**Kick-off: tracked desilting robot with its power and reel station**

Drainage contractors still send crews into settling basins and open channels to clear silt. They want a remote-controlled tracked robot that loosens the silt and pumps it ashore. They also want a station that powers it, stores its umbilical and garages it between sites. We plan 40 sets a year.

**Work**
- Clear a path 1,500 mm wide in channels from 2 m wide.
- Deliver 100 m³/h of slurry at 15 m of head into the contractors' hoses, which have 4 inch cam couplings. Pass stones up to 40 mm. Parts under slurry pressure must hold 4 bar.
- Start pumping in 300 mm of slurry, and work submerged to 3 m.
- Give 400 N m of digging torque. The working head must stand a push of 3,500 N.
- Work 35 m from the station and travel at 15 m/min. The operator stays on the bank and must see the work.

**Station and transport**
- Outdoor, wet sites. Supply is 400 V three-phase, 40 kW, from an IEC 60309 125 A socket.
- With the robot aboard and ready to leave, it stays within 3.0 m wide, 2.4 m deep and 2.5 m high, so that it fits across a lorry bed. It must also roll on a workshop floor.
- Total mass is at most 2.8 t with oil. The robot alone is at most 600 kg, for a small truck crane.
- One emergency stop at the station must stop every drive.

**Cost and making**
The works cost should stay under €55,000 a set. We are a steel fabrication shop with a small machine shop. Our press brake folds 2 m at most, and 40 sets a year won't pay for dies.

## Design

## What the silt asks for

At 100 m³/h a 96 mm bore runs at 0.0278 / 0.00724 = 3.8 m/s, which keeps silt moving. Lifting that flow 15 m takes 0.0278 × 9,810 × 15 = 4.1 kW in clear water. Slurry and a pump that passes stones multiply this, so I allow 18 kW at the pump shaft.

The worst structural case is the head at its lowest with 3,500 N against its lower edge. The worst travel case is the same push plus 35 to 40 m of umbilical dragging behind.

## Where the power and the pump go

| Choice | Taken | Rejected, and why |
|---|---|---|
| Slurry pump | On the robot | Ashore: 35 m of 4 inch suction hose loses about 5 m, plus up to 3 m of lift as the basin empties. That is at the practical limit of suction. |
| Power to the robot | Oil at 160 bar | Electric: an 18 kW submersible motor weighs over 100 kg. The hydraulic pump motor weighs 9 kg, and the limit is 600 kg. |
| Digging tool | Two screws of opposite hand, driven in the middle | One screw driven from its end carries everything to one side and puts a drive outside the cleared path. |
| Reel | Above the robot's bay | Beside it: its 785 mm would make the station 3.37 m wide. |

## A head that digs, gathers and pumps

The screws are 250 mm across with 150 mm pitch. At 60 r/min they sweep 25 m³/h each when full. Both sit on one through shaft from a 2:1 bevel gearbox. A paddle on each side of the gearbox throws the sludge at a grate with openings about 43 mm square. At 40 mm, the paint alone would hold back a 40 mm stone.

Behind the grate, a short duct leads to the pump. The recessed impeller leaves 47 mm between vane tips and casing floor, so a stone that passes the grate should pass the pump. The pump's axis lies only 40 mm ahead of the lift pivot with the head level, so it adds little to the lifting moment. Six water jets loosen packed silt.

Each screw is cross-bolted with play to the gearbox and runs in a self-aligning bearing at its outer end. Welded screws are never quite straight, and this takes up the error.

If a screw jams, port reliefs at 140 bar stop it at 280 × 140/160 × 2 = 490 N m. The class 4.6 cross bolts shear at about 565 N m: 240 MPa × 78.5 mm² × 30 mm.

## Drives against their loads

About 130 bar is left at the motors at full flow, by estimate. Screws and impeller need about 120 of it, so the losses must be worked out before release.

| Axis | Needs | Has |
|---|---|---|
| Tracks, both | 3,500 + 1,150 N (umbilical, 40 m × 4.9 kg/m filled, friction 0.6), plus rolling resistance in silt, not yet known | 2 × 455 N m / 0.172 m = 5,290 N for short pushes; 4,070 N at the motors' continuous 350 N m |
| Screws | 400 N m | 280 × 130/160 × 2 × 0.95 = 432 N m |
| Head lift | 3,500 × 0.463 + 745 = 2,365 N m | Two 40/25 cylinders at 0.14 m need 110 bar |
| Impeller | 60 N m | 32 cm³ × 13 MPa / 2π = 66 N m |
| Reel | 1,150 N × 0.412 m = 474 N m | 200 N m × 3 = 600 N m, less chain loss |

The 745 N m assumes 190 kg of head, pump and sludge at 0.4 m. At this load each pivot's two bushes see 9.3 kN / (2 × 25 × 25) = 7.4 MPa. The wheel motors carry the sprockets on their own taper roller bearings.

Pump motor, screws and tracks together take 93 + 15 + 8 = 116 l/min. The 88 cm³ oil pump at 1,475 r/min gives 130. Its 37 kW motor then delivers about 34 kW.

## A hull that sinks

A sealed hull would displace about 0.45 m³ and lift 450 kg off the tracks. So the hull floods, and silt leaves through eight slots in the belly. Only the driver board needs a dry room, a milled box with an O-ring. The valve bank, lamps and camera are bought as submersible units.

Behind its high part the hull steps down, so that the tail clears the reel when the robot tips onto the ramp.

## Reel and garage

The drum holds 47 m of the 50 m umbilical in two layers. An encoder stops the robot with two turns left. A friction limiter lets the reel slip at 840 N m. Oil, water and signals enter through a rotary union and five ways drilled in the shaft.

Each reel beam is 60 × 60 × 4 tube. With a 400 kg reel, its drilled section sees 587 N m / 9,880 mm³ = 59 MPa from the reel's weight alone. The umbilical's pull and road shocks have yet to be added.

The 1,500 mm head is wider than the 1,280 mm bay, so it parks in front of the frame, above the ramp.

## What each family is made of

Cost decides the main material. Painted mild steel does the bulk, and stainless is kept mainly for wetted screws, axles and pipes.

| Pieces | Material | Process and what it asks |
|---|---|---|
| Station frame | S235 tube | Sawn square and welded; bolts through beams get sleeves |
| Panels, roof, cabinet | Mostly DC01, 2 mm | Laser, folds under 2 m, powder coat |
| Hull, trough, tank | S235, mostly 3 to 10 mm | Laser, fold, roll, weld |
| Lift arms and bosses | S355 | Laser, turn; bored after welding |
| Screws | Stainless 304 | Rings drawn out to one turn each, welded to tube |
| Pump casing, impeller | 42CrMo4, hardened | Sand cast with 1.5° draft; impeller bore ground last |
| Pump cover | Wear steel 450 HB | Laser, drill, groove |
| Reel shaft | S355 | Turn, drill, bore |
| Control box | Aluminium 6061-T6 | Milled from three sides |

Sand casting needs only patterns, which 40 sets can carry. Tracks, motors, gearboxes, cylinders, valves, castors and switchgear are bought.

## Hoses that follow the head

Pressure, return, leak-oil and water hoses and one cable share a 76 mm sleeve. A bell-mouthed anchor takes its pull on the hull's step wall. Hoses to the head have slack for the full 40° of lift.

## Building it and reaching it later

1. Weld and paint the frame; fit ramp and castors.
2. Set in motor and oil pump, tank, cabinet, then reel and drive.
3. Close the panels and roof.
4. Build the hull with its running gear, then the head, and pin them together.
5. Drive the robot in from the front.

For service, the tank top unbolts for cleaning. The tracks are tensioned through a window in each guard. The impeller slides off its shaft by hand.

## Check against the brief

The model that follows still lacks two changes named below: stronger castors and a longer ramp. They must be in it before I release it.

| Target | Verdict |
|---|---|
| 1,500 mm path, 2 m channel | Met by the scraping edge: 1,500 mm over the end plates, though the screws themselves reach only 1,430 mm. 1.67 m over the spray bar's fittings |
| 100 m³/h at 15 m | To be tested; 4.1 of 18 kW asks 23% efficiency in clear water, and the pump's curve in slurry is still needed |
| 4 bar | Pipe at 10 MPa, cover about 50 MPa; pressure test to come |
| 40 mm stones | To be tested: the grate's openings are 43 mm each way, which leaves 3 mm for paint and is still less than the 47 mm under the vanes. The bars between them are only 7 mm wide, and will wear: their life must be estimated, and the grate made replaceable if it is short |
| Start in 300 mm | To be tested; the level impeller's back is at 289 mm |
| 3 m submerged | To be tested |
| Outdoor, wet sites | Not shown: the cabinet has foam seals and IP68 glands, but needs a spray test and a sum of its heat when closed |
| 400 N m | Not shown yet: 432 N m at the estimated 130 bar is only 8% over |
| 3,500 N push | The cylinders hold it at 110 bar; arms and cheeks are still to be calculated, also for a push at one end of the head. The tracks can only press that hard at a friction of 0.71 on 500 kg, or 0.95 with the whole umbilical dragging, so expect less on slick floors |
| 35 m, 15 m/min | Met: about 40 m, 17 m/min |
| Operator on the bank, seeing the work | Radio transmitter for 200 m; camera and lamps on the robot, picture on the station's screen. The view in muddy water is to be tested |
| Hose coupling, supply socket, rolling | Coupling and socket met: 4 inch cam coupling, IEC 60309 125 A plug. Rolling not met yet: the four swivel castors have too little in reserve |
| 40 kW | About 39 kW at assumed efficiencies; to be measured |
| Station size | Met: 2.71 × 2.06 × 2.19 m with the robot aboard and the ramp down; the station alone is 2.58 m wide |
| 2.8 t; robot 600 kg | Estimated 2.52 t and 500 kg; to be weighed |
| Emergency stop | To be validated: the circuit drops every drive of robot, reel and water pump, and the cooler's guarded fan. On its breaker alone the fan would run on, so it has a contactor of its own that the safety relay drops |
| €55,000 | Not costed, which must be done before release; mild steel, shared laser work and catalogue drives serve it |

These weak spots stay open:
- The screws leave about 225 mm between flights at the gearbox, served only by the paddles. If a trial leaves silt there, these must grow.
- The pump doesn't prime itself. If it won't start in 300 mm, it must sit lower.
- The discharge coupling faces forward, so the hose must be looped back. I must ask the contractors if that suits them, or turn the elbow.
- On the ramp the head must be fully raised, and even then the trough clears the ground by only about 8 mm, by estimate. Uneven ground can use that up, so a longer ramp must be worked out with the castors.

The fifth is a hazard. On an uneven floor two castors carry 1,260 kg each, against a rating of 1,300 kg, and a castor that breaks drops a corner of the station, which can crush a foot. Stronger ones must carry 2,800 / 2 = 1,400 kg each with a reserve for rolling shocks, still to be worked out. If they are taller, the ramp must be longer still, for which 2.4 − 2.06 = 0.34 m of depth is free: a steeper one would cost the trough its 8 mm.

design.py (build123d, millimetres) builds the pieces and their assembly, and ends with product, the parts list, where each made piece names the folder of its shop programs. Its other words: bodies: what moves as one, the first standing still; joins: how the copies of a body hold; joints: a tree, each at 0 in the pose drawn; stops: copies that meet at the end of a range; loops: pins that close a linkage; couples: gears, screws, belts and cables; cables: drawn only; order: each copy with the way it comes from, and how far; show: about six seconds of the product at work; yearly: how many are made in a year; spec: the ratings, loads, sizes and flows of such a product; drives: what moves each axis; tools: tool points with their payload; unit: two parts of one bought reducer or screw. Part 1 of 7:

FILE: design.py
"""Tracked desilting robot with a 1500 mm twin screw, parked in its power and reel station."""

import math
from functools import cache

from build123d import *


# Station frame: x = 0 is the middle of the crawler, y = 0 the front of the frame
TUBE, TUBE_WALL, TUBE_R = 60, 4, 5
LEFT, RIGHT, DEPTH = -1840, 680, 1500
BASE, TOP = 130, 2110
MIDDLE, SHORT_X = -690, 270  # axes of the middle posts and of the short posts beside the reel
POST_X = (LEFT + TUBE / 2, MIDDLE, RIGHT - TUBE / 2)
POST_Y = (TUBE / 2, DEPTH - TUBE / 2)
LOW_Z, MID_Z, HIGH_Z = BASE + TUBE / 2, (BASE + TOP) / 2, TOP - TUBE / 2
SILL = BASE + TUBE
BAY_W, PACK_W, SIDE_W = POST_X[2] - MIDDLE - TUBE, MIDDLE - POST_X[0] - TUBE, DEPTH - 2 * TUBE
BAY_X, PACK_X = (POST_X[2] + MIDDLE) / 2, (POST_X[0] + MIDDLE) / 2
OPENING_H = MID_Z - LOW_Z - TUBE
BEAM_Z, SLEEVE_D = 1410, 25
SKIN, GAP, TAB_T, TAB_HOLE, GUSSET_T = 2, 2, 8, 30, 5
HEX_ACROSS, HEX_PITCH = 60, 140
PAD, PAD_H = 40, 24
LUG_T, LUG_W, LUG_H, LUG_Z = 10, 78, 140, TOP - TUBE
DECK_T = 4
DECK = SILL + DECK_T
DECK_BEAMS = (500, 1000)
CASTOR_IN, CASTOR_PAD, CASTOR_BOLTS, CASTOR_D, CASTOR_TRAIL, CASTOR_PLATE = 95, 12, (105, 140), 100, 32, 5
CASTOR_W = 75  # of the tread
GUIDE_TUBE, GUIDE_PLAY, GUIDE_NOSE, GUIDE_FLARE, GUIDE_BEND = 30, 25, 280, 20, 120  # the track guides
ROOF_IN = 6
ROOF_X = (LEFT + RIGHT) / 2
ROOF_BOLTS = [(x, y) for x in POST_X[::2] for y in (250, DEPTH - 250)] + [(ROOF_X + a * 300, y) for a in (-1, 1) for y in POST_Y]
HOOD_W, HOOD_H, HOOD_D, HOOD_RIM, HOOD_Z = 330, 540, 48, 45, 1483
HOOD_BOLTS = [(a * (HOOD_W / 2 + 28), b * (HOOD_H / 2 + 28)) for a in (-1, 1) for b in (-1, 0, 1)]
DOOR_SILL, DOOR_HANDLE, DOOR_HINGES = 1503, (344, 1783), (1615, 1956)
DOOR_W, DOOR_H = RIGHT - TUBE - SHORT_X - TUBE / 2, TOP - TUBE - DOOR_SILL
DOOR_X, DOOR_Z = RIGHT - TUBE - DOOR_W / 2, DOOR_SILL + DOOR_H / 2
DOOR_PIN = (RIGHT - TUBE - 1, -5)
LEAF_HOLES, CAM_Z = (18, 14), -SKIN - TAB_T - 0.2
HANGER_X, HANGER_Z, HANGER_Y = (-1400, -600, 120), 1985, 1265  # hoses and cables lie on three hangers

# Control cabinet
CAB_X, CAB_Y, CAB_W, CAB_H, CAB_D = -1236, -20, 974, 984, 300
CAB_Z = TOP - TUBE - PAD_H - CAB_H / 2
CAB_RAIL_Z = CAB_Z - CAB_H / 2 - TUBE / 2
CAB_BOLTS = (CAB_X - 400, CAB_X + 400)
CAB_DOOR = (914, 924)
CAB_PIN = (CAB_X - CAB_DOOR[0] / 2 - 18, CAB_Y + 16)  # concealed hinges
DOOR_SEAL, DOOR_SEAT_T, DOOR_LAP, DOOR_RIB = 4, 4, 12, 830
BACK_T, BACK_RIM, BACK_INSET = 3, 30, 12  # the rear wall is sealed like the door, on studs outside its seal
BACK_STUDS = [(i * (CAB_W / 2 - BACK_INSET) / 2, j * (CAB_H / 2 - BACK_INSET) / 2) for i in range(-2, 3) for j in range(-2, 3)
              if 2 in (abs(i), abs(j))]
GEAR_PLATE, GEAR_PLATE_Y, GEAR_PLATE_BOLTS = (900, 740, 5), 50, [(a * 425, y) for a in (-1, 1) for y in (-300, 395)]
CAB_HANDLE, TOP_LAMP, SCREEN_AT, SCREEN = (384, -14), (0, 344), (-10, -232), (352, 236)
BUTTON_PITCH, BUTTON_FIRST, BUTTON_HOLE = 108, (-280, 235), 22.3
BUTTONS = [[(BUTTON_FIRST[0] + i * BUTTON_PITCH, BUTTON_FIRST[1] - j * BUTTON_PITCH) for i in range(5)] for j in range(3)]
SCREEN_SCREWS = [(a * (SCREEN[0] / 2 - 10), b * (SCREEN[1] / 2 - 10)) for a in (-1, 1) for b in (-1, 1)]
CLIP_RIVETS, CLIP_RIVET = [(SCREEN_AT[0] + a * 47, SCREEN_AT[1] + b * 137) for a in (-1, 1) for b in (-1, 1)], 4
FASCIA_LEFT, FASCIA_RIGHT, FASCIA_LOW, FASCIA_HIGH = LEFT + 14, MIDDLE + 22, 1030, TOP - 8
FASCIA_BOLTS = ([(POST_X[0] + 10, z) for z in (1070, 1165, 1260, 1620, 1985)], [(MIDDLE - 10, z) for z in (1070, 1620, 1985, 2075)],
                [(x, 2075) for x in (-1377, -1045)])
SPARE_X, SPARE_Z, SPARE_PITCH = CAB_X + 15, 2072, 86  # pairs of bolts blank the seats for a roof beam and a side rack
SPLASH = (175, 740, 3, 1570)  # depth, height, thickness, level of its middle
FRONT_TOP = 1024  # of the vented front panel
# width, height, depth and place on the mounting plate of each unit in the cabinet
GEAR = {"Circuit breaker": (105, 165, 90, 320, 290), "Main contactor": (100, 150, 130, 150, 290),
        "Soft starter": (150, 280, 190, -60, 250), "Power supply": (85, 125, 125, -370, 290),
        "Controller": (220, 100, 75, -230, -120), "Safety relay": (45, 100, 115, 0, -120), "Radio receiver": (150, 130, 60, 230, -120),
        "Branch breakers": (162, 90, 75, -230, 290), "Earth terminals": (110, 60, 55, 385, -250),
        "Pump starter": (45, 100, 100, 90, -120), "Video receiver": (60, 90, 60, -400, -120),
        "Fan contactor": (36, 85, 65, -160, 138)}
CAB_GLANDS, AERIAL_AT = [(x, -400) for x in (-300, -200, -100, 0, 100, 200, 300)] + [(-250, -355)], (-400, -400)
POWER_GLANDS, SIGNAL_GLANDS = [CAB_GLANDS[k] for k in (2, 4)], [CAB_GLANDS[k] for k in (0, 1, 3, 5, 6, 7)]

# Hose reel and its guide rollers
BLOCK_H, BLOCK_BOLTS, BLOCK_FOOT = 69.8, 184, 25  # pillow block UCP212
REEL_Y, REEL_Z = DEPTH / 2, BEAM_Z + TUBE / 2 + BLOCK_H
REEL_FROM, REEL_W, STAR_T = -590, 754, 6
RING_R, RING_D, DRUM_D, DRUM_T = 490, 25, 600, 3
DRUM_WINDOW = (12, 84, 36)  # beside the left flange: start, length and half its angle
DRUM_LIP, CLAMP_R, CLAMP_ANGLE, CLAMP_BOLTS, CLAMP_T = 20, 215, -60, 104, 20  # the umbilical's inner end
REEL_SHAFT, REEL_BORE, SHAFT_FROM, SHAFT_TO = 60, 44.3, MIDDLE - 45, 340
PORT_HEAD, WAY_D, WAY_PCD = (100, 44), 16.5, 35  # five drilled ways lead from the union to ports inside the drum
WAY_SEAT, WAY_LEAD = (17, 15), (18.5, 1.3)  # diameter and depth of the H7 seat for the union's O-rings, and of its lead-in
SHAFT_JOINT, PORT_X = REEL_FROM + REEL_W - PORT_HEAD[1], REEL_FROM + REEL_W - PORT_HEAD[1] / 2
WAYS = {"pressure": (216, 26), "water": (288, 22), "return": (144, 26), "leak oil": (72, 22), "cable": (0, 0)}  # angle, port thread
DOG_X, DOG_ANGLES = SHAFT_TO - 13, (108, 180)  # two dog-point screws clock the union and hold it on against the pressure
COLLAR, BLOCK_RING = (70, 60.4, 19), (-25.4, 39.7)  # the collars locate the reel between its bearings
UMBILICAL, UMBILICAL_X, COIL_TURNS, TIES = 76, -330, 10, (2, 3, 4, 6, 7, 8)
COIL_R, COIL_TIES = DRUM_D / 2 + 1.5 * UMBILICAL - 2, [(4, 180), (4, 208), (9, 223), (5, 255), (7, 256)]  # outer layer; turn and angle
MAIN_HOSE, SMALL_HOSE = 36, 20  # outside: 25 mm bore for pressure and return, 12.7 for leak oil and water
UMBILICAL_LOOP = [(690, 1996), (495, 1975), (210, 1625), (-255, 1457), (-70, 1120)]  # from the reel, between the guide rollers, to the crawler
CHAIN_PITCH, CHAIN_ROLLER, CHAIN_LINKS, CHAIN_X = 19.05, 12.07, 76, 216  # roller chain 12B-1
WHEEL_TEETH, PINION_TEETH, CHAIN_CENTRES = 45, 15, 428.6
CASE_R, CASE_W, CASE_OFFSET, CASE_TAB = (160, 70), 36, -2, (26, 6)  # the chain's guard
CASE_STRAP, CASE_BOLTS = 110, [(-190, 0), (330, -10)]
CASE_BORES = ((REEL_SHAFT + 6,), (COLLAR[0] + 6, 82))  # of the inner and the outer side; the pinion moves 6 each way as the chain is tensioned
SHELF_T, GEAR_MOTOR_H = 10, 86
GEAR_MOTOR_Z = BEAM_Z + TUBE / 2 + SHELF_T + GEAR_MOTOR_H
CHAIN_RISE = math.degrees(math.asin((GEAR_MOTOR_Z - REEL_Z) / CHAIN_CENTRES))
GEAR_MOTOR_Y = REEL_Y + CHAIN_CENTRES * math.cos(math.radians(CHAIN_RISE))
GEAR_MOTOR_BOLTS = [(x, y) for x in (100, 170) for y in (-82, 152)]
UNION_X, UNION_PORTS, TORQUE_ARM, BUFFER_D = 390, (30, 75, 120, 165), (60, 20), 36
WATER_PUMP_AT, WATER_PUMP_BOLTS = (405, 330), [(a * 82, y) for a in (-1, 1) for y in (20, 180)]
GUIDE_Y, GUIDE_Z, GUIDE_D, GUIDE_BORE, GUIDE_SEAT, GUIDE_AXLE = -5, (1470, 1618), 60, 54, (32, 25), 20
BRACKET_OUT, BRACKET_H, BRACKET_T, BRACKET_Y, TIE_Y = 62, 290, 6, (-35, 50), 28
GUIDE_FROM, GUIDE_TO = MIDDLE + TUBE / 2 + BRACKET_OUT, SHORT_X - TUBE / 2 - BRACKET_OUT
GUIDE_MID = sum(GUIDE_Z) / 2

# Power pack
MOTOR_X, MOTOR_H, MOTOR_FEET, MOTOR_BEAMS, MOTOR_NOSE = -1530, 225, 356, (330, 616), 765  # IEC frame 225S
FLANGE_BOLTS, BELL_L, OIL_PUMP_BOLTS = (400, 8, 22.5), 230, 181  # IEC 60072 flange FF400: circle, holes, first angle
TANK_X, TANK_Y, TANK_W, TANK_L, TANK_H, TANK_T, TANK_FLOOR, TANK_ROOF = -1010, 920, 440, 960, 800, 4, 6, 8
TANK_BEAM = 1250
TANK_BOLTS = [(TANK_X + a * (TANK_W / 2 + 22), y) for a in (-1, 1) for y in (MOTOR_BEAMS[1], TANK_BEAM)]
TANK_TOP = SILL + TANK_FLOOR + TANK_H
TANK_RIM, TANK_OVER = 40, 8  # the top is bolted on a gasket, and comes off for cleaning
TOP_BOLTS = [(i * (TANK_W / 2 - 16) / 1.5, j * (TANK_L / 2 - 16) / 3) for i in (-1.5, -0.5, 0.5, 1.5) for j in range(-3, 4)
             if abs(i) > 1 or abs(j) == 3]
VALVE_AT, VALVE_PAD, GAUGE_AT, GAUGE_BOLTS, GAUGE_PAD, DRAIN_Z = (40, 380), 12, (-140, 627), 127, 10, 20
VALVE_FLANGE, VALVE_PCD, VALVE_HOLE, VALVE_BOLT = (140, 12), 110, 14, 12  # the face of flange EN 1092 DN50 PN6
FILTER_AT, FILTER_BOLTS, BREATHER_AT, RELIEF_AT, RELIEF_BOLTS = (0, 320), 150, (110, -330), (-60, -120), 130
COOLER, COOLER_BOLTS, COOLER_Y = (560, 560, 90), 620, 540

# Ramp
RAMP_X, RAMP_W, RAMP_L, RAMP_TUBE, RAMP_PIN, RAMP_AT, TREAD_T, TREAD_PITCH = -55, 1120, 540, 30, 16, (-24, 165), 3, 50
RAMP_SLOPE = math.degrees(math.asin(RAMP_AT[1] / math.hypot(RAMP_L, RAMP_TUBE / 2)) - math.atan2(RAMP_TUBE / 2, RAMP_L))
RAMP_EYE, RAMP_WALL, RAMP_LUG, RAMP_PLAY = -430, 3, 20, 1

# Crawler: tracks 150 x 72 x 43
TRACK_X, TRACK_W, TRACK_PITCH, TRACK_TEETH, TRACK_RUN = 415, 150, 72, 15, 14
WHEEL_R, BAND, CLEAT, WHEEL_T = 165, 25, 15, 15
AXLE_Z = DECK + CLEAT + BAND + WHEEL_R
IDLER_Y = 235
SPROCKET_Y = IDLER_Y + TRACK_RUN * TRACK_PITCH
ROLLER_R, ROLLER_W, ROLLER_Y = 45, 114, (500, 740, 980)
ROLLER_Z = AXLE_Z - WHEEL_R + ROLLER_R
STAYS = [(600, 480), (1020, 480)]
GUARD_X, GUARD_T, DOUBLER_T = 494, 4, 6
IDLER_SLOT, TENSION_Y, TENSION_BLOCK, TENSION_SCREW = (-15, 35), IDLER_Y + 140, (25, 40, 40), 200
WHEEL_BOLTS = [(a * 49.5, b * 49.5) for a in (-1, 1) for b in (-1, 1)]
B6005, B6206, B2205 = (25, 47, 12, 32), (30, 62, 16, 40), (25, 52, 18, 33)  # bore, outside, width, outside of the inner ring
B7206 = (*B6206[:3], 42)
SEAT_IN, SEAT_D, SEAL_D = 10, B6005[1] - 0.02, 32  # the bearings lie this far inside a roller, in seats of N7, behind seals

# Hull
WALL, TUB, HULL_FRONT, HULL_REAR = 5, 330, 245, 1400
HULL_STEP = 930  # behind it the hull is low, to pass under the reel as the crawler tips onto the ramp
BELLY, BELLY_T, SHELF, KNEE, LID, WIDE, NARROW, SPONSON_T = 300, 4, 627, 790, 950, 475, 425, 3
HULL_Y, HULL_L = (HULL_FRONT + HULL_REAR) / 2, HULL_REAR - HULL_FRONT - 2 * WALL
BODY_Y, BODY_L = (HULL_FRONT + HULL_STEP) / 2, HULL_STEP - HULL_FRONT - 2 * WALL
TAIL_Y, TAIL = (HULL_STEP + HULL_REAR - WALL) / 2, (2 * (TUB - WALL), HULL_REAR - WALL - HULL_STEP)
LID_T, LID_OVER, LID_HOLE, LID_ROW, LID_PITCH = 3, 22, 20, 315, (90, 137)
LID_BOLTS = [(a * 395, y) for a in (-1, 1) for y in (0, 285)]
COVER_Z, COVER_H = 712, 130
COVER_BOLTS = [(y, b * 52) for y in (-310, 0, 310) for b in (-1, 1)]
ANCHOR_AT, ANCHOR_BOLTS, ANCHOR_T = (225, 740), 180, 10  # the umbilical trails from the step wall
ANCHOR_CLAMP, ANCHOR_BEND, ANCHOR_FLARE = 70, 250, 28  # length that grips; radius and angle of the bell mouth
BULKHEADS = [(202, 792), (205, 865), (425, 755), (-395, 755), (-435, 700), (-115, 850)]
WINDOW, WINDOW_Z = (450, 200, 25), 520  # the hoses' way through the front wall
HOSE_HOLE = (-190, 800)  # in the step wall
WASH_SLOT, WASH_PITCH = (220, 90), (460, 280)
LEAD_HOLES = [(-225, 915), (225, 915)]
ARM_X, CHEEK_GAP, CHEEK_T, CHEEK_TOP = 300, 90, 8, 790
PIVOT, RAM_BASE = (53, 576), (53, 768)
LAMP_Y, LAMP_Z, LAMP_FOOT = 118, 887, 208
BANK_Y, BANK_H, BANK_PITCH, BANK_BOLTS = 800, 150, 56, [(a * 80, b * 165) for a in (-1, 1) for b in (-1, 1)]
BOX_Y, BOX, BOX_WALL, BOX_FLOOR, BOX_LID, GASKET = 450, (206, 146, 60), 17, 10, 6, 1.7
BOX_CORNER, BOX_RING = 11, 4  # radius of the pocket's corners; the O-ring's distance from the pocket
BOX_SCREWS = [(x, b * 68) for x in (-90, -30, 30, 90) for b in (-1, 1)] + [(a * 98, y) for a in (-1, 1) for y in (-22, 22)]
BOX_FEET = [(a * 94, b * 44) for a in (-1, 1) for b in (-1, 1)]
BOX_GLANDS, GLAND_Z, TERMINAL_Y = (-56, -28, 0, 28, 56), 32, 38
BOARD, BOARD_HOLES, STANDOFF = (150, 92, 1.6), [(a * 68, b * 39) for a in (-1, 1) for b in (-1, 1)], 8

# Head: origin on the auger's axis, y to the rear, z square to the trough's floor
HEAD_W, HEAD_TILT, HEAD_DROP = 1500, 30, 40
HEAD_PIVOT, ROD_PIN = (315, 250), (3, 215)
TROUGH_R, TROUGH_T, MOUTH, LIP, END_T = 150, 4, 85, 40, 8
GRATE_ROWS, GRATE_COUNT, GRATE_PITCH, GRATE_W = ((-46, -29), (-26, -9), (-6, 11)), 5, 50, 43  # rows by their angles
TAB_X, TAB_ANGLE, TAB_SIZE, SIDE_SLOT = 262, 38, (64, 36, 8), (34, 13, 27)  # the slot beneath each arm's bolt: width and angles
RIB_Z, RIB_FRONT, PADDLE, PADDLE_X, PADDLE_ANGLES = -71, -20, (85, 26, 5), 95, (-135, 45)
AUGER_D, AUGER_TUBE, AUGER_WALL, FLIGHT_PITCH, FLIGHT_T, FLIGHT_TURNS = 250, 60, 5, 150, 3, 4
FLIGHT_FROM, FLIGHT_SPAN, FLIGHT_START = 113, 359.5, (-119, -37)
HUB_FROM, CROSS_BOLT, TUBE_FROM, TUBE_TO, AUGER_END = 76, 94, 135, 690, 738
AUGER_SEAT, HUB_BORE = AUGER_END - SEAT_IN - B2205[2], 30.4  # the hub's play lets a screw swing 4 mm at its outer end
AUGER_SEAT_D = B2205[1] - 0.02  # N7
FLANGE_D, FLANGE_T, FLANGE_PCD = 118, 10, 92
GEARBOX_W, GEARBOX_BOLTS, NECK, SHIM = 124, [(50, 16), (50, 96)], 112, 1  # shims take up the welded lugs' error
MOUNT_Z, MOUNT_W, MOUNT_D, MOUNT_T, SAE_A = 235, 150, 136, 6, (82.5, 106.4)
BAR_AT, BAR_D, BAR_L, NOZZLE_PITCH, NOZZLE_DIP, STAY_X = (-118, 212), 32, 1590, 290, 60, 390
STAY_BOLTS, BAR_TIES = [(-58, 180), (-28, 180)], (-460, -320, 410)
BRIDGE_X, BRIDGE_W, BRIDGE_Y, BRIDGE_Z, CAMERA_X = 168, 170, -38, 262, 115
ARM_T, BOSS_D, BUSH, PIVOT_D, RAM_PIN, NIPPLE_Z = 12, 50, (25, 32, 25), 25, 20, 14
RAM_BORE, RAM_ROD, RAM_TUBE, RAM_STROKE, RAM_PORTS = 40, 25, 52, 120, (45, 160)

# Slurry pump: origin under its eye
PUMP_AT, OUTLET = (10, 275, 50), (-195, -60)
VOLUTE_R, VOLUTE_AT, THROAT_AT, THROAT_R = 130, (-5, 18), (-85, 62), 52
CASING_H, CASING_FLOOR, CASING_WALL, RIM_W, RIM_T, DRAFT, EYE_D = 110, 10, 11, 32, 16, 1.5, 100
RIM_BOLT_IN = 21  # from the waterway
RIM_R = VOLUTE_R + RIM_BOLT_IN
RIM_BOLTS = [(VOLUTE_AT[0] + RIM_R * math.cos(math.radians(a)), VOLUTE_AT[1] + RIM_R * math.sin(math.radians(a)))
             for a in (-120, -75, -30, 15, 60, 105)] + [(-144, 106), (-207, 36)]
EYE_PCD, HOUSING_PCD, PUMP_MOTOR_PCD = 150, 92, 106
THROAT_ANGLE = math.degrees(math.atan2(THROAT_AT[1] - OUTLET[1], THROAT_AT[0] - OUTLET[0]))
OUTLET_R = THROAT_R + RIM_BOLT_IN
OUTLET_RING = [(OUTLET_R * math.cos(math.radians(THROAT_ANGLE + a)), OUTLET_R * math.sin(math.radians(THROAT_ANGLE + a)))
               for a in range(-30, 330, 60)]
THROAT_BOLTS, PIPE_BOLTS = OUTLET_RING[:2], OUTLET_RING[2:]  # tapped in the cover; through the cover into the rim
COVER_PINS = [(VOLUTE_AT[0] + RIM_R * math.cos(math.radians(a)), VOLUTE_AT[1] + RIM_R * math.sin(math.radians(a))) for a in (-97.5, 82.5)]
OUTLET_BOLTS = [(OUTLET[0] + x, OUTLET[1] + y) for x, y in PIPE_BOLTS]
CORD, GROOVE, COVER_RING, MOTOR_RING, RIM_RING = 3, (4, 2.3), 112, 89, 6  # O-rings, squeezed 23%: cord, groove, mean diameters, distance from the waterway
COVER_T, HOUSING_H, SEAT_T, INTAKE_W = 12, 185, 10, 250
IMPELLER_D, IMPELLER_TOP, SHROUD, VANE_H, VANES, HUB_L = 190, -15, 10, 40, 6, 36
IMPELLER_BORE, IMPELLER_PLAY = 25, 0.03  # the bore is ground after hardening, and slides on its shaft by hand
FACE_SEAL, LIP_SEAL, PUMP_BEARINGS, SHAFT_TOP, PUMP_KEY, MOTOR_BEND = (11.5, 19), 34, (44, 98), 145, 25, 25
PIPE_D, PIPE_WALL, PIPE_L, PIPE_LEAN, ELBOW_R, PIPE_FLANGE = 100, 2, 540, 5, 102, 15

PITCHES = {3: 0.5, 5: 0.8, 6: 1, 8: 1.25, 10: 1.5, 12: 1.75, 16: 2}
HEXAGON = {5: (8, 3.5, 4.7), 6: (10, 4, 5.2), 8: (13, 5.3, 6.8), 10: (16, 6.4, 8.4), 12: (18, 7.5, 10.8), 16: (24, 10, 14.8)}  # across flats, head, nut
NYLON_TOP = {5: 6.2, 8: 9.2, 10: 11.4, 12: 14.4, 16: 19.6}  # height of a lock nut
FLANGE_HEAD = {8: (18, 13, 8.1), 10: (22.3, 15, 9.2), 12: (26.6, 16, 11.5)}  # flange, across flats, height
RIVET_NUTS = {5: (7, 12), 6: (9, 11), 8: (11, 15.5)}  # hole, length as set
HOSE_ENDS = {16: (22, 13, 21, 34, 60), 27: (32, 18, 30, 44, 76)}  # across flats, tube, ferrule, rise, reach
NIPPLE, BULKHEAD_L = 9, 27  # a swivel nut stands this far off the port and takes as much thread; the thread through a wall
CAP_HEAD = {3: 5.5, 5: 8.5, 6: 10, 8: 13, 10: 16, 12: 18}
X, Y, Z = Vector(1, 0, 0), Vector(0, 1, 0), Vector(0, 0, 1)
UP = (Align.CENTER, Align.CENTER, Align.MIN)


# ---------------------------------------------------------------- features


def aim(at, way, across=None):
    """A place whose z points along way."""
    return (Plane(at, x_dir=across, z_dir=way) if across is not None else Plane(at, z_dir=way)).location


def ring_of(d, count, first=45, at=(0, 0)):
    return [(at[0] + d / 2 * math.cos(math.radians(first + k * 360 / count)),
             at[1] + d / 2 * math.sin(math.radians(first + k * 360 / count))) for k in range(count)]


def contour(*corners):
    """A face through corners (x, y) or (x, y, radius)."""
    with BuildSketch(mode=Mode.PRIVATE) as sketch:
        face = Face(Wire.make_polygon([c[:2] for c in corners]))
        add(face if face.normal_at().Z > 0 else -face)
        for x, y, radius in (c for c in corners if len(c) == 3):
            fillet(sketch.vertices().sort_by_distance((x, y, 0))[0], radius)
    return sketch.sketch


def folded(t, radius, *points):
    """The section of a folded sheet whose middle runs through points."""
    with BuildSketch(mode=Mode.PRIVATE) as sketch:
        with BuildLine():
            FilletPolyline(*points, radius=radius + t / 2)
        trace(line_width=t)
    return sketch.sketch.clean()


def holes(d, points):
    with Locations(*points):
        Circle(d / 2, mode=Mode.SUBTRACT)


def rod(at, way, d, length, mode=Mode.ADD):
    with Locations(aim(at, way)):
        Cylinder(d / 2, length, align=UP, mode=mode)


def drill(at, way, d, depth):
    rod(at, way, d, depth, Mode.SUBTRACT)


def tap(at, way, d, depth):
    """A blind thread with its tapping drill three pitches deeper."""
    drill(at, way, d, depth)
    drill(at, way, round(d - PITCHES[d] + 0.01, 1), depth + 3 * PITCHES[d])


def rivet_hole(at, way, d, depth):
    """The countersunk hole of a rivet nut."""
    hole = RIVET_NUTS[d][0]
    spin((0, 0), (hole + 3, 0), (hole, 1.5), (hole, depth), (0, depth), place=aim(at, way), mode=Mode.SUBTRACT)


def groove(path, z):
    """An O-ring's groove along a closed path, in a face at z that looks up."""
    width, depth = GROOVE
    add(Solid.extrude(Pos(0, 0, z) * (path(width / 2) - path(-width / 2)).face(), -Z * depth), mode=Mode.SUBTRACT)


def round_path(d, at=(0, 0)):
    return lambda grow: Pos(at) * Face(Wire.make_circle(d / 2 + grow))


def block(x, y, z, radius=0, axis=Axis.Z, mode=Mode.ADD):
    """A box between the given limits, with the edges along axis rounded."""
    solid = Solid.make_box(x[1] - x[0], y[1] - y[0], z[1] - z[0], Plane((x[0], y[0], z[0])))
    add(solid.fillet(radius, solid.edges().filter_by(axis)) if radius else solid, mode=mode)


def hexagon(at, way, flats, height, mode=Mode.ADD):
    add(Solid.extrude(aim(at, way) * Face(Wire.make_polygon(ring_of(flats * 2 / math.sqrt(3), 6, 0))), Vector(way) * height), mode=mode)


def spin(*points, place=Location(), mode=Mode.ADD):
    """A body of revolution about z through points (diameter, z)."""
    add(place * Solid.revolve(Face(Wire.make_polygon([(d / 2, 0, z) for d, z in points])), 360, Axis.Z), mode=mode)


def stepped(start, *steps, edge=1, mode=Mode.ADD):
    """A shaft or a bore along z from start, by steps (diameter, where it ends), with a lead-in at both ends."""
    points = [p for (d, end), begin in zip(steps, [start] + [s[1] for s in steps]) for p in ((d, begin), (d, end))]
    lead = 2 * edge * (1 if mode == Mode.SUBTRACT else -1)
    (d0, z0), (d1, z1) = points[0], points[-1]
    spin((0, z0), (d0 + lead, z0), (d0, z0 + edge), *points[1:-1], (d1, z1 - edge), (d1 + lead, z1), (0, z1), mode=mode)


def keyway(d, width, depth, z, mode=Mode.SUBTRACT):
    """The keyway of a hub, or the key of a bought shaft, on the +x side."""
    block((0, d / 2 + depth), (-width / 2, width / 2), z, mode=mode)


def plate(width, height, t, drilled=(), corner=0):
    """A flat rectangle about its middle, with holes [(diameter, points)]."""
    with BuildPart() as part:
        with BuildSketch():
            RectangleRounded(width, height, corner) if corner else Rectangle(width, height)
            for d, points in drilled:
                holes(d, points)
        extrude(amount=t)
    return part.part


def square_tube(length, drilled=(), nuts=(), size=TUBE, wall=TUBE_WALL, corner=TUBE_R):
    """Tube along z, with holes [(side, diameter, through both walls, [(across, z)])] and seats of rivet nuts [(side, thread, [(across, z)])]."""
    with BuildPart() as part:
        with BuildSketch():
            RectangleRounded(size, size, corner)
            RectangleRounded(size - 2 * wall, size - 2 * wall, corner - wall, mode=Mode.SUBTRACT)
        extrude(amount=length)
        for side, d, through, points in drilled:
            for across, z in points:
                drill(side * (size / 2) + (X if side.Y else Y) * across + Z * z, -side, d, size if through else wall + 1)
        for side, d, points in nuts:
            for across, z in points:
                rivet_hole(side * (size / 2) + (X if side.Y else Y) * across + Z * z, -side, d, wall + 1)
    return part.part


def round_tube(d, bore, length, drilled=()):
    """Tube or bar along z, with holes in its +x wall [(diameter, z)]."""
    with BuildPart() as part:
        Cylinder(d / 2, length, align=UP)
        if bore:
            Cylinder(bore / 2, length, align=UP, mode=Mode.SUBTRACT)
        for size, z in drilled:
            drill((0, 0, z), X, size, d)
    return part.part


# ---------------------------------------------------------------- standard parts


@cache
def make_bolt(d, length):
    flats, head, _ = HEXAGON[d]
    with BuildPart() as bolt:
        hexagon((0, 0, 0), Z, flats, head)
        rod((0, 0, 0), -Z, d, length)
    return bolt.part


@cache
def make_flange_bolt(d, length):
    flange, flats, head = FLANGE_HEAD[d]
    with BuildPart() as bolt:  # DIN 6921
        spin((0, -length), (d, -length), (d, 0), (flange, 0), (flange, 1.2), (flats, 2.5), (0, 2.5))
        hexagon((0, 0, 1), Z, flats, head - 1)
    return bolt.part


@cache
def make_cap_screw(d, length):
    with BuildPart() as screw:
        spin((0, -length), (d, -length), (d, 0), (CAP_HEAD[d], 0), (CAP_HEAD[d], d), (0, d))
        hexagon((0, 0, d), -Z, round(0.8 * d * 2) / 2, d / 2, Mode.SUBTRACT)
    return screw.part


@cache
def make_sunk_screw(length):
    with BuildPart() as screw:  # ISO 10642 M10
        spin((0, -length), (10, -length), (10, -6.2), (22.4, 0), (0, 0))
        hexagon((0, 0, 0), -Z, 6, 4, Mode.SUBTRACT)
    return screw.part


@cache
def make_button_screw(length):
    with BuildPart() as screw:  # ISO 7380 M5
        spin((0, -length), (5, -length), (5, 0), (9.5, 0), (9.5, 0.4), (7.8, 1.8), (4, 2.75), (0, 2.75))
        hexagon((0, 0, 2.75), -Z, 3, 1.8, Mode.SUBTRACT)
    return screw.part


@cache
def make_nut(d, height=None):
    with BuildPart() as nut:
        hexagon((0, 0, 0), Z, HEXAGON[d][0], height or HEXAGON[d][2])
        drill((0, 0, 0), Z, d, 2 * d)
    return nut.part


@cache
def make_lock_nut(d):
    flats, _, height = HEXAGON[d]
    with BuildPart() as nut:
        hexagon((0, 0, 0), Z, flats, height)
        spin((0, height), (0.94 * flats, height), (0.8 * flats, NYLON_TOP[d]), (0, NYLON_TOP[d]))
        drill((0, 0, 0), Z, d, 2 * d)
    return nut.part


@cache
def make_rivet_nut(d):
    hole, length = RIVET_NUTS[d]
    with BuildPart() as nut:  # drawn without the collar that setting raises behind the wall
        spin((d, -length), (hole, -length), (hole, -1.5), (hole + 3, 0), (d + 1, 0), (d + 1, d - length), (d, d - length))
    return nut.part


def make_shoulder_screw():
    with BuildPart() as screw:  # ISO 7379, 16 x 40, M12
        spin((0, -18), (12, -18), (12, 0), (16, 0), (16, 40), (24, 40), (24, 50), (0, 50))
        hexagon((0, 0, 50), -Z, 8, 6.6, Mode.SUBTRACT)
    return screw.part


def make_taper_plug(d, length):
    with BuildPart() as plug:  # DIN 906
        rod((0, 0, 0), -Z, d, length)
        hexagon((0, 0, 0), -Z, d / 2, length / 2, Mode.SUBTRACT)
    return plug.part


def make_grease_nipple():
    with BuildPart() as nipple:  # DIN 71412 A, M6
        spin((0, -5.5), (6, -5.5), (6, 3), (4.9, 4.4), (4.9, 5.8), (6.5, 6.8), (6.5, 7.9), (3.2, 10.5), (0, 10.5))
        hexagon((0, 0, 0), Z, 7, 3)
        drill((0, 0, -5.5), Z, 2.5, 8.5)
    return nipple.part


def make_o_ring(mean):
    with BuildPart() as ring:
        Torus(mean / 2, CORD / 2)
    return ring.part


def make_stud(d, length):
    with BuildPart() as stud:
        rod((0, 0, 0), -Z, d, length)
    return stud.part


@cache
def make_inner_ring(size):
    return round_tube(size[3], size[0], size[2])


@cache
def make_outer_ring(size):
    return round_tube(size[1], size[3] + 0.2, size[2])


def make_shaft_seal(d):
    with BuildPart() as seal:
        spin((d, 0), (47, 0), (47, 7), (44, 7), (44, 2), (d + 5, 2), (d + 4, 6), (d, 5))
    return seal.part


def make_cassette_seal(d, outside):
    with BuildPart() as seal:  # its lips run inside it, on its own sleeve; the dirt side is at z = 0
        spin((outside - 3, 0), (outside, 0), (outside, 8), (d + 2, 8), (d + 2, 1.3), (outside - 3, 1.3))
    return seal.part


def make_cassette_sleeve(d, outside):
    with BuildPart() as sleeve:  # stands still on the axle; its flange closes the seal but for a labyrinth
        spin((d, 0), (outside - 3.6, 0), (outside - 3.6, 1), (d + 2, 1), (d + 2, 8), (d, 8))
    return sleeve.part


def make_key():
    with BuildPart() as key:  # DIN 6885 A
        with BuildSketch(Plane.YZ):
            SlotOverall(PUMP_KEY, 8, rotation=90)
        extrude(amount=7)
    return key.part


def make_gland(thread):
    with BuildPart() as gland:
        spin((0, -14), (thread, -14), (thread, 0), (thread + 2, 0), (thread + 2, 20), (thread - 3, 25), (0, 25))
        hexagon((0, 0, 0), Z, thread + 4, 5)
        hexagon((0, 0, 9), Z, thread + 4, 10)
        drill((0, 0, -14), Z, 0.65 * thread, 39)
    return gland.part


def make_gland_nut(thread, height):
    with BuildPart() as nut:
        hexagon((0, 0, 0), Z, thread + 8, height)
        drill((0, 0, 0), Z, thread, height)
    return nut.part


def make_adapter(port, stud=14):
    flats, tube = HOSE_ENDS[port][:2]
    with BuildPart() as adapter:  # ISO 8434-1: screwed in first; the hose's swivel nut goes on its cone
        rod((0, 0, -stud), Z, port, stud + 2 * NIPPLE)
        hexagon((0, 0, 0), Z, flats, NIPPLE - 1)
        drill((0, 0, -stud), Z, tube - 3, stud + 2 * NIPPLE)
    return adapter.part


def make_hose_elbow(port):
    flats, tube, ferrule, rise, reach = HOSE_ENDS[port]
    with BuildPart() as elbow:  # on a swivel nut; the hose leaves along x
        with BuildLine(Plane.XZ):
            FilletPolyline((0, 10), (0, rise), (rise - 8, rise), radius=rise - 16)
        with BuildSketch(Plane.XY.offset(10)):
            Circle(tube / 2)
        sweep()
        hexagon((0, 0, 0), Z, flats, tube)
        rod((rise - 10, 0, rise), X, ferrule, reach - rise + 10)
        drill((0, 0, 0), Z, port, NIPPLE)
    return elbow.part


def make_hose_stem():
    with BuildPart() as stem:  # on a swivel nut M16 x 1.5; the hose leaves along z
        spin((0, 10), (13, 10), (13, 20), (21, 20), (21, 55), (0, 55))
        hexagon((0, 0, 0), Z, 22, 13)
        drill((0, 0, 0), Z, 16, NIPPLE)
    return stem.part


def make_banjo():
    with BuildPart() as banjo:  # M16 x 1.5 port; the hose leaves along x
        spin((0, -9), (16, -9), (16, 0), (24, 0), (28, 5), (28, 13), (24, 18), (0, 18))
        hexagon((0, 0, 18), Z, 21, 8)
        rod((10, 0, 9), X, 11, 24)
        rod((30, 0, 9), X, 17, 35)
    return banjo.part


# ---------------------------------------------------------------- station frame


def make_post():
    return square_tube(TOP - BASE)


def make_corner_post():
    return square_tube(TOP - BASE, nuts=[(Y, 8, [(0, MID_Z - BASE + b * SPARE_PITCH / 2) for b in (-1, 1)])])


def make_left_post():
    return square_tube(TOP - BASE, nuts=[(-Y, 8, [(x - POST_X[0], z - BASE) for x, z in FASCIA_BOLTS[0]])])


def make_middle_post():
    return square_tube(TOP - BASE, nuts=[(-Y, 8, [(x - MIDDLE, z - BASE) for x, z in FASCIA_BOLTS[1]])])


def make_door_post():
    return square_tube(TOP - BASE, nuts=[(-Y, 5, [(DOOR_PIN[0] + LEAF_HOLES[0] - POST_X[2], z + b * LEAF_HOLES[1] - BASE)
            for z in DOOR_HINGES for b in (-1, 1)])])


def make_short_post():
    return square_tube(TOP - BEAM_Z - TUBE / 2)


def make_bay_rail():
    return square_tube(BAY_W)


def make_bay_lintel():
    return square_tube(BAY_W, [(-X, 14, False, [(0, 300 + 95 * k) for k in range(4)])])


def make_pack_rail():
    return square_tube(PACK_W)


def make_lintel(side, seats=()):
    seats = [*seats, *pair((SPARE_X, SPARE_Z), SPARE_PITCH)]
    return square_tube(PACK_W, nuts=[(side, 8, [(z - HIGH_Z, x - LEFT - TUBE) for x, z in seats])])


def make_pack_lintel():
    return make_lintel(-X, FASCIA_BOLTS[2])


def make_rear_lintel():
    return make_lintel(X)


def make_splash_plate():
    # Keeps the wet reel's spray off the cabinet's side
    return plate(*SPLASH[:3], corner=3)


def make_cabinet_rail():
    return square_tube(PACK_W, nuts=[(-X, 8, [(FRONT_TOP - TAB_HOLE - CAB_RAIL_Z, z) for z in (TAB_HOLE, PACK_W - TAB_HOLE)]),
                                     (Y, 8, [(-SKIN, x - LEFT - TUBE) for x in CAB_BOLTS])])


def make_motor_beam():
    # Carries motor and tank
    return square_tube(PACK_W, [(Y, SLEEVE_D, True, [(0, MOTOR_X + a * MOTOR_FEET / 2 - LEFT - TUBE) for a in (-1, 1)])],
                       [(Y, 8, [(0, x - LEFT - TUBE) for x, _ in TANK_BOLTS[::2]])])


def make_side_rail():
    return square_tube(SIDE_W)


def make_cooler_rail():
    # Carries the oil cooler
    return square_tube(SIDE_W, nuts=[(Y, 8, [(-10, COOLER_Y - TUBE + a * COOLER_BOLTS / 2) for a in (-1, 1)])])


def make_reel_beam(nuts=()):
    # Carries a bearing of the reel
    return square_tube(SIDE_W, [(Y, SLEEVE_D, True, [(0, (SIDE_W + a * BLOCK_BOLTS) / 2) for a in (-1, 1)])], nuts)


def make_drive_beam():
    # The reel's beam that also carries the chain's guard
    return make_reel_beam([(X, 8, [(z, SIDE_W / 2 + y) for y, z in CASE_BOLTS])])


def make_hose_hanger():
    # Welded under the rear lintel
    rear, low = POST_Y[1] - 15, HANGER_Z - GUSSET_T / 2
    with BuildPart() as hanger:
        extrude(Plane.YZ * folded(GUSSET_T, 6, (rear, TOP - TUBE), (rear, low), (HANGER_Y, low), (HANGER_Y, low + 40)), amount=20,
                both=True)
    return hanger.part


def make_beam_sleeve():
    # Keeps a bolt from crushing its beam
    return round_tube(SLEEVE_D, 17, TUBE)


def make_corner_tab():
    # Tapped for a panel's bolt, behind the panel
    with BuildPart() as tab:
        with BuildSketch():
            add(contour((10, 0), (75, 0), (75, 15), (15, 75), (0, 75), (0, 10)))
            holes(8, [(TAB_HOLE, TAB_HOLE)])
        extrude(amount=TAB_T)
    return tab.part


def make_gusset():
    with BuildPart() as gusset:
        low, inner = BEAM_Z - TUBE / 2 - DOOR_SILL, -DOOR_W
        with BuildSketch():
            add(contour((0, 0), (inner, 0), (inner, low), (inner - TUBE, low), (inner - TUBE, low - 4), (0, low - 220)))
        extrude(amount=GUSSET_T)
    return gusset.part


def make_lifting_lug():
    # Two of them stand on each corner of the frame
    with BuildPart() as lug:
        with BuildSketch():
            add(contour((0, 0), (LUG_W - 22, 0), (LUG_W, 28), (LUG_W, LUG_H - 48), (LUG_W - 38, LUG_H), (0, LUG_H)))
            holes(32, [(36, LUG_H - 40)])
        extrude(amount=LUG_T)
    return lug.part


def make_pad():
    # Holds the roof or the cabinet off its rail
    with BuildPart() as pad:
        Box(PAD, PAD, PAD_H, align=UP)
        drill((0, 0, 0), Z, 8, PAD_H)
    return pad.part


def castor_holes():
    return [(a * CASTOR_BOLTS[0] / 2, b * CASTOR_BOLTS[1] / 2) for a in (-1, 1) for b in (-1, 1)]


def make_castor_pad():
    # Tapped for a castor, under a corner of the frame
    return plate(2 * CASTOR_IN - 16, 2 * CASTOR_IN - 16, CASTOR_PAD, [(10, castor_holes())], 6)


def make_deck():
    # The crawler stands on it
    return plate(BAY_W - 4, DEPTH - 12, DECK_T)


def angle_bar(leg, length):
    with BuildPart() as bar:
        with BuildSketch():
            add(contour((0, 0), (leg, 0), (leg, 3), (3, 3), (3, leg), (0, leg)))
        extrude(amount=length)
    return bar.part


GUIDE_RUN = SIDE_W - GUIDE_NOSE - 40


def make_track_guide():
    # A round rail inside each track; its bent nose leads the crawler to the middle of the bay
    with BuildPart() as guide:
        with BuildLine():
            run = Line((0, 0), (GUIDE_RUN, 0))
            bend = JernArc(run @ 1, run % 1, GUIDE_BEND, GUIDE_FLARE)
            PolarLine(bend @ 1, GUIDE_NOSE, GUIDE_FLARE)
        with BuildSketch(Plane.YZ):
            Circle(GUIDE_TUBE / 2)
            Circle(GUIDE_TUBE / 2 - 3, mode=Mode.SUBTRACT)
        sweep()
    return guide.part


def make_castor_plate():
    with BuildPart() as top:
        block((-69, 69), (-86, 86), (-CASTOR_PLATE, 0), 8)
        spin((0, -CASTOR_PLATE), (70, -CASTOR_PLATE), (76, -11), (20, -11), (20, -17.5), (30, -17.5), (30, -19), (0, -19))
        for x, y in castor_holes():
            drill((x, y, 0), -Z, 11, CASTOR_PLATE)
    return top.part


def make_castor_fork():
    axle, inside = CASTOR_D / 2 + CASTOR_PAD - BASE, CASTOR_W / 2 + 3
    with BuildPart() as fork:
        with BuildSketch(Plane.XZ):
            add(contour((36, -11.2), (-38, -11.2), (-CASTOR_TRAIL - 16, axle - 14, 12), (-CASTOR_TRAIL + 10, axle - 14, 12), (36, -24)))
        extrude(amount=inside + 6, both=True)
        block((-60, 60), (-inside, inside), (-100, -17.3), mode=Mode.SUBTRACT)
        # the brake's pedal
        extrude(Plane.XZ * contour((-36, -13), (-62, -13), (-108, -30), (-107, -33), (-61, -16), (-36, -16)), amount=18, both=True)
        drill((0, 0, 0), -Z, 20.2, 20)
        rod((-CASTOR_TRAIL, -inside, axle), Y, 15, 2 * inside)
        for side in (-1, 1):
            hexagon((-CASTOR_TRAIL, side * (inside + 6), axle), Y * side, 18, 8)
    return fork.part


def make_castor_wheel():
    edge = CASTOR_W / 2
    half = [(15.2, edge + 2.7), (30, edge + 2.7), (34, edge - 7), (78, edge - 7), (82, edge), (CASTOR_D - 6, edge), (CASTOR_D, edge - 4)]
    with BuildPart() as wheel:
        spin(*[(d, -z) for d, z in half], *half[::-1])
    return wheel.part


# ---------------------------------------------------------------- panels and doors


def panel_bolts(width, height):
    return [(a * (width / 2 - TAB_HOLE), b * (height / 2 - TAB_HOLE)) for b in (-1, 1) for a in (-1, 1)]


def honeycomb(columns, rows):
    """Staggered vents about the middle of a panel, from the top row down."""
    return [((i - (columns - 1 - j % 2) / 2) * HEX_PITCH, ((rows - 1) / 2 - j) * HEX_PITCH / 2) for j in range(rows)
            for i in range(columns - j % 2)]


def panel(width, height, vents=(), drilled=(), slots=(), arcs=(), turn=0):
    """A panel that lies flush in an opening of the frame."""
    with BuildPart() as part:
        with BuildSketch():
            RectangleRounded(width - 2 * GAP, height - 2 * GAP, 3)
            if vents:
                with Locations(*vents):
                    RegularPolygon(HEX_ACROSS / 2, 6, rotation=turn, mode=Mode.SUBTRACT)
            for d, points in [(9, panel_bolts(width, height)), *drilled]:
                holes(d, points)
            for at, length, wide, angle in slots:
                with Locations(at):
                    SlotOverall(length, wide, rotation=angle, mode=Mode.SUBTRACT)
            for at, radius, start, span in arcs:
                SlotArc(Edge.make_circle(radius, Plane((*at, 0)), start, start + span), 36, mode=Mode.SUBTRACT)
        extrude(amount=SKIN)
    return part.part


def make_side_panel():
    return panel(SIDE_W, OPENING_H)


def make_hood_panel():
    drop = HOOD_Z - (MID_Z + HIGH_Z) / 2
    return panel(SIDE_W, OPENING_H, drilled=[(9, [(x, y + drop) for x, y in HOOD_BOLTS])], slots=[((0, drop), 400, 240, 90)])


def make_left_panel():
    return panel(SIDE_W, OPENING_H, honeycomb(10, 12))


def make_grille_panel():
    # Its grille lies before the oil cooler
    fan = (DEPTH / 2 - COOLER_Y, COOLER[1] / 2 - OPENING_H / 2)
    arcs = [(fan, radius, 90 * k - 45 + bridge, 90 - 2 * bridge) for radius, bridge in ((215, 8), (145, 12), (75, 22)) for k in range(4)]
    return panel(SIDE_W, OPENING_H, [vent for vent in honeycomb(10, 12) if math.dist(vent, fan) > 300], arcs=arcs)


def make_front_panel():
    return panel(PACK_W, FRONT_TOP - SILL, [(x - 28, y + 19) for x, y in honeycomb(7, 10)], turn=30)


def make_rear_panel():
    return panel(PACK_W, OPENING_H, honeycomb(7, 11))


def make_gauge_panel():
    gauge = (PACK_X - TANK_X - GAUGE_AT[0], SILL + TANK_FLOOR + GAUGE_AT[1] - (LOW_Z + MID_Z) / 2)
    blank_to = (-400, 150, 100, 150, 100, -50, -100, -50, -400)  # in each row the panel is blank before the tank, up to this x
    rows = [[(100 * i - 360 - 50 * (j % 2), 360 - 85 * j) for i in range(9)] for j in range(9)]
    vents = [(x, y) for row, edge in zip(rows, blank_to) for x, y in row if x > edge or x < -400]
    return panel(PACK_W, OPENING_H, vents, [(160, [gauge]), (75, [(-265, gauge[1])])], [((-210, -92), 165, 90, 90)])


def make_slotted_panel():
    return panel(DOOR_W, DOOR_H, slots=[((0, z), 150, 14, -50) for z in (-125, 0, 125)])


def make_fascia():
    # Frames the control cabinet
    half = CAB_W / 2 + GAP
    with BuildPart() as fascia:
        with BuildSketch():
            add(contour((FASCIA_LEFT, FASCIA_LOW), (CAB_X - half, FASCIA_LOW), (CAB_X - half, CAB_Z + CAB_H / 2 + GAP),
                        (CAB_X + half, CAB_Z + CAB_H / 2 + GAP), (CAB_X + half, FASCIA_LOW), (FASCIA_RIGHT, FASCIA_LOW),
                        (FASCIA_RIGHT, FASCIA_HIGH), (LEFT + LUG_W + 10, FASCIA_HIGH), (LEFT + LUG_W + 10, LUG_Z - 10),
                        (FASCIA_LEFT, LUG_Z - 10)))
            holes(9, sum(FASCIA_BOLTS, []))
            holes(36, pair((SPARE_X, SPARE_Z), SPARE_PITCH))
            holes(14, [(MIDDLE - 10, z) for z in (1160, 1250)])
        extrude(amount=SKIN)
    return fascia.part


def make_roof():
    a, b, top = (RIGHT - LEFT) / 2 - ROOF_IN, DEPTH / 2 - ROOF_IN, PAD_H + SKIN / 2
    with BuildPart() as roof:  # two halves, welded edge to edge and ground flush
        extrude(Plane.XZ * folded(SKIN, 2, (1 - a, 1), (1 - a, top), (0, top)), amount=b - 7, both=True)
        extrude(Plane.YZ * folded(SKIN, 2, (1 - b, 1), (1 - b, top), (b - 1, top), (b - 1, 1)), amount=a - 7, dir=-X)
        for x, y in (bolt for bolt in ROOF_BOLTS if bolt[0] < ROOF_X):
            drill((x - ROOF_X, y - DEPTH / 2, PAD_H), Z, 9, SKIN)
    return roof.part

def make_hood():
    # Covers the rotary union
    a, top = HOOD_W / 2 - 1, HOOD_D - 1
    b = HOOD_H / 2 - top
    with BuildPart() as hood:
        extrude(Plane.YZ * folded(SKIN, 2, (-b - top + 0.71, 0.71), (-b, top), (b, top), (b + top - 0.71, 0.71)), amount=a - 3, both=True)
        extrude(Plane.XZ * folded(SKIN, 2, (-a, 0), (-a, top), (a, top), (a, 0)), amount=b - 3, both=True)
        for side in (-1, 1):  # the side walls run out under the slopes
            extrude(Plane.YZ.offset(side * a) * contour((-b - top + 2, 0), (b + top - 2, 0), (b + 2, top - 4), (-b - 2, top - 4)),
                    amount=SKIN / 2, both=True)
    return hood.part


def make_hood_frame():
    with BuildPart() as frame:
        with BuildSketch():
            RectangleRounded(HOOD_W + 2 * HOOD_RIM, HOOD_H + 2 * HOOD_RIM, 6)
            RectangleRounded(HOOD_W - 24, HOOD_H - 24, 6, mode=Mode.SUBTRACT)
            holes(9, HOOD_BOLTS)
        extrude(amount=SKIN)
    return frame.part


def make_service_door():
    screws = [(DOOR_PIN[0] - LEAF_HOLES[0] - DOOR_X, z + b * LEAF_HOLES[1] - DOOR_Z) for z in DOOR_HINGES for b in (-1, 1)]
    return plate(DOOR_W - 6, DOOR_H - 6, SKIN, [(5.5, screws), (BUTTON_HOLE, [(DOOR_HANDLE[0] - DOOR_X, DOOR_HANDLE[1] - DOOR_Z)])], 3)


def make_door_keeper():
    # Stops the service door, and takes its cam
    return plate(22, 50, TAB_T, corner=2)


def make_hinge_leaf(side):
    """The post's leaf (1) has the pin and the outer knuckles, the door's (-1) the middle one."""
    with BuildPart() as leaf:
        block(sorted((side * 5.3, side * 29)), (2, 5), (-25, 25), 1, Axis.Y)
        for low, high in ((-25, -10.2), (10.2, 25)) if side > 0 else ((-10, 10),):
            rod((0, 0, low), Z, 9.6, high - low)
            block(sorted((0, side * 7)), (2, 4.6), (low, high))
        rod((0, 0, -25), Z, 5 if side > 0 else 5.2, 50, Mode.ADD if side > 0 else Mode.SUBTRACT)
        for b in (-1, 1):
            drill((side * LEAF_HOLES[0], 2, b * LEAF_HOLES[1]), Y, 5.5, 3)
    return leaf.part


def make_handle_base():
    with BuildPart() as base:
        spin((12.2, -7), (22, -7), (22, 0), (46, 0), (44, 7), (30, 14), (12.2, 14))
    return base.part


def make_handle_grip():
    with BuildPart() as grip:
        spin((0, CAM_Z), (12, CAM_Z), (12, 14.1), (24, 14.1), (24, 38), (0, 38))
        block((-4, 4), (-4, 4), (CAM_Z - 2.8, CAM_Z))
        with BuildSketch(Plane.XY.offset(30)):
            add(contour((-13, 48, 9), (-15, 0), (-8, -88, 6), (8, -88, 6), (15, 0), (13, 48, 9)))
        extrude(amount=13)
        drill((0, 0, CAM_Z - 2.8), Z, 5, 14)
    return grip.part


def make_handle_cam():
    with BuildPart() as cam:
        block((-11, 26), (-9, 9), (CAM_Z - 3, CAM_Z), 4)
        with BuildSketch(Plane.YZ.offset(20)):  # two pressed flanks draw the door onto its seal
            add(contour(*[(y, CAM_Z - z) for y, z in ((-18, 6), (-9, 3), (9, 3), (18, 6), (18, 3), (9, 0), (-9, 0), (-18, 3))]))
        extrude(amount=20)
        block((-4.05, 4.05), (-4.05, 4.05), (CAM_Z - 3, CAM_Z), mode=Mode.SUBTRACT)
    return cam.part


# ---------------------------------------------------------------- control cabinet


def make_cabinet_front():
    with BuildPart() as front:
        with BuildSketch():
            Rectangle(CAB_W, CAB_H)
            RectangleRounded(CAB_DOOR[0] + 8, CAB_DOOR[1] + 8, 3, mode=Mode.SUBTRACT)
        extrude(amount=SKIN)
    return front.part


def make_cabinet_side():
    return plate(CAB_D - SKIN, CAB_H - 2 * SKIN, SKIN)


def make_cabinet_end():
    return plate(CAB_W, CAB_D - SKIN, SKIN, [(9, [(x - CAB_X, TUBE / 2 - CAB_Y - (CAB_D + SKIN) / 2) for x in CAB_BOLTS])])


def gear_screws(name, at=(0, 0)):
    return [(at[0], at[1] + b * (GEAR[name][1] / 2 + 9)) for b in (-1, 1)]


def make_back_seat():
    # The flange, seam welded into the cabinet, that carries the rear wall's seal and studs
    with BuildPart() as seat:
        with BuildSketch():
            Rectangle(CAB_W - 2 * SKIN, CAB_H - 2 * SKIN)
            RectangleRounded(CAB_W - 2 * SKIN - 2 * BACK_RIM, CAB_H - 2 * SKIN - 2 * BACK_RIM, 5, mode=Mode.SUBTRACT)
        extrude(amount=DOOR_SEAT_T)
    return seat.part


def make_back_stud():
    with BuildPart() as stud:  # its shoulder sets the squeeze of the seal
        spin((0, 0), (14, 0), (14, DOOR_SEAL), (8, DOOR_SEAL), (8, DOOR_SEAL + 16), (0, DOOR_SEAL + 16))
    return stud.part


def make_cabinet_back():
    # The rear wall: only glands and aerial pass it inside the seal
    return plate(CAB_W, CAB_H, BACK_T, [(9, BACK_STUDS), (32.5, POWER_GLANDS), (20.5, SIGNAL_GLANDS + [AERIAL_AT])], 3)


def make_mounting_plate():
    # Carries the switchgear, on four pads inside the rear wall
    screws = [p for name, size in GEAR.items() for p in gear_screws(name, size[3:])]
    return plate(*GEAR_PLATE, [(d, [(x, y - GEAR_PLATE_Y) for x, y in points]) for d, points in ((9, GEAR_PLATE_BOLTS), (5, screws))], 3)


def make_aerial():
    with BuildPart() as aerial:  # stands outside the steel cabinet, toward the open bay
        spin((0, -14), (20, -14), (20, 0), (32, 0), (32, 14), (14, 30), (10, 130), (0, 133))
    return aerial.part


def make_radio_transmitter():
    with BuildPart() as case:  # lies behind the service door
        block((-55, 55), (-120, 120), (0, 80), 15)
        for y in (-70, 0, 70):
            spin((0, 80), (40, 80), (12, 98), (12, 112), (20, 116), (20, 128), (0, 130), place=Pos(0, y, 0))
    return case.part


def make_control_door():
    with BuildPart() as door:
        with BuildSketch():
            RectangleRounded(*CAB_DOOR, 3)
            holes(BUTTON_HOLE, [TOP_LAMP, CAB_HANDLE, *sum(BUTTONS, [])])
            with Locations(SCREEN_AT):
                RectangleRounded(SCREEN[0] - 40, SCREEN[1] - 40, 2, mode=Mode.SUBTRACT)
            holes(5.5, [(SCREEN_AT[0] + x, SCREEN_AT[1] + y) for x, y in SCREEN_SCREWS])
            holes(CLIP_RIVET + 0.1, CLIP_RIVETS)
        extrude(amount=SKIN)
    return door.part
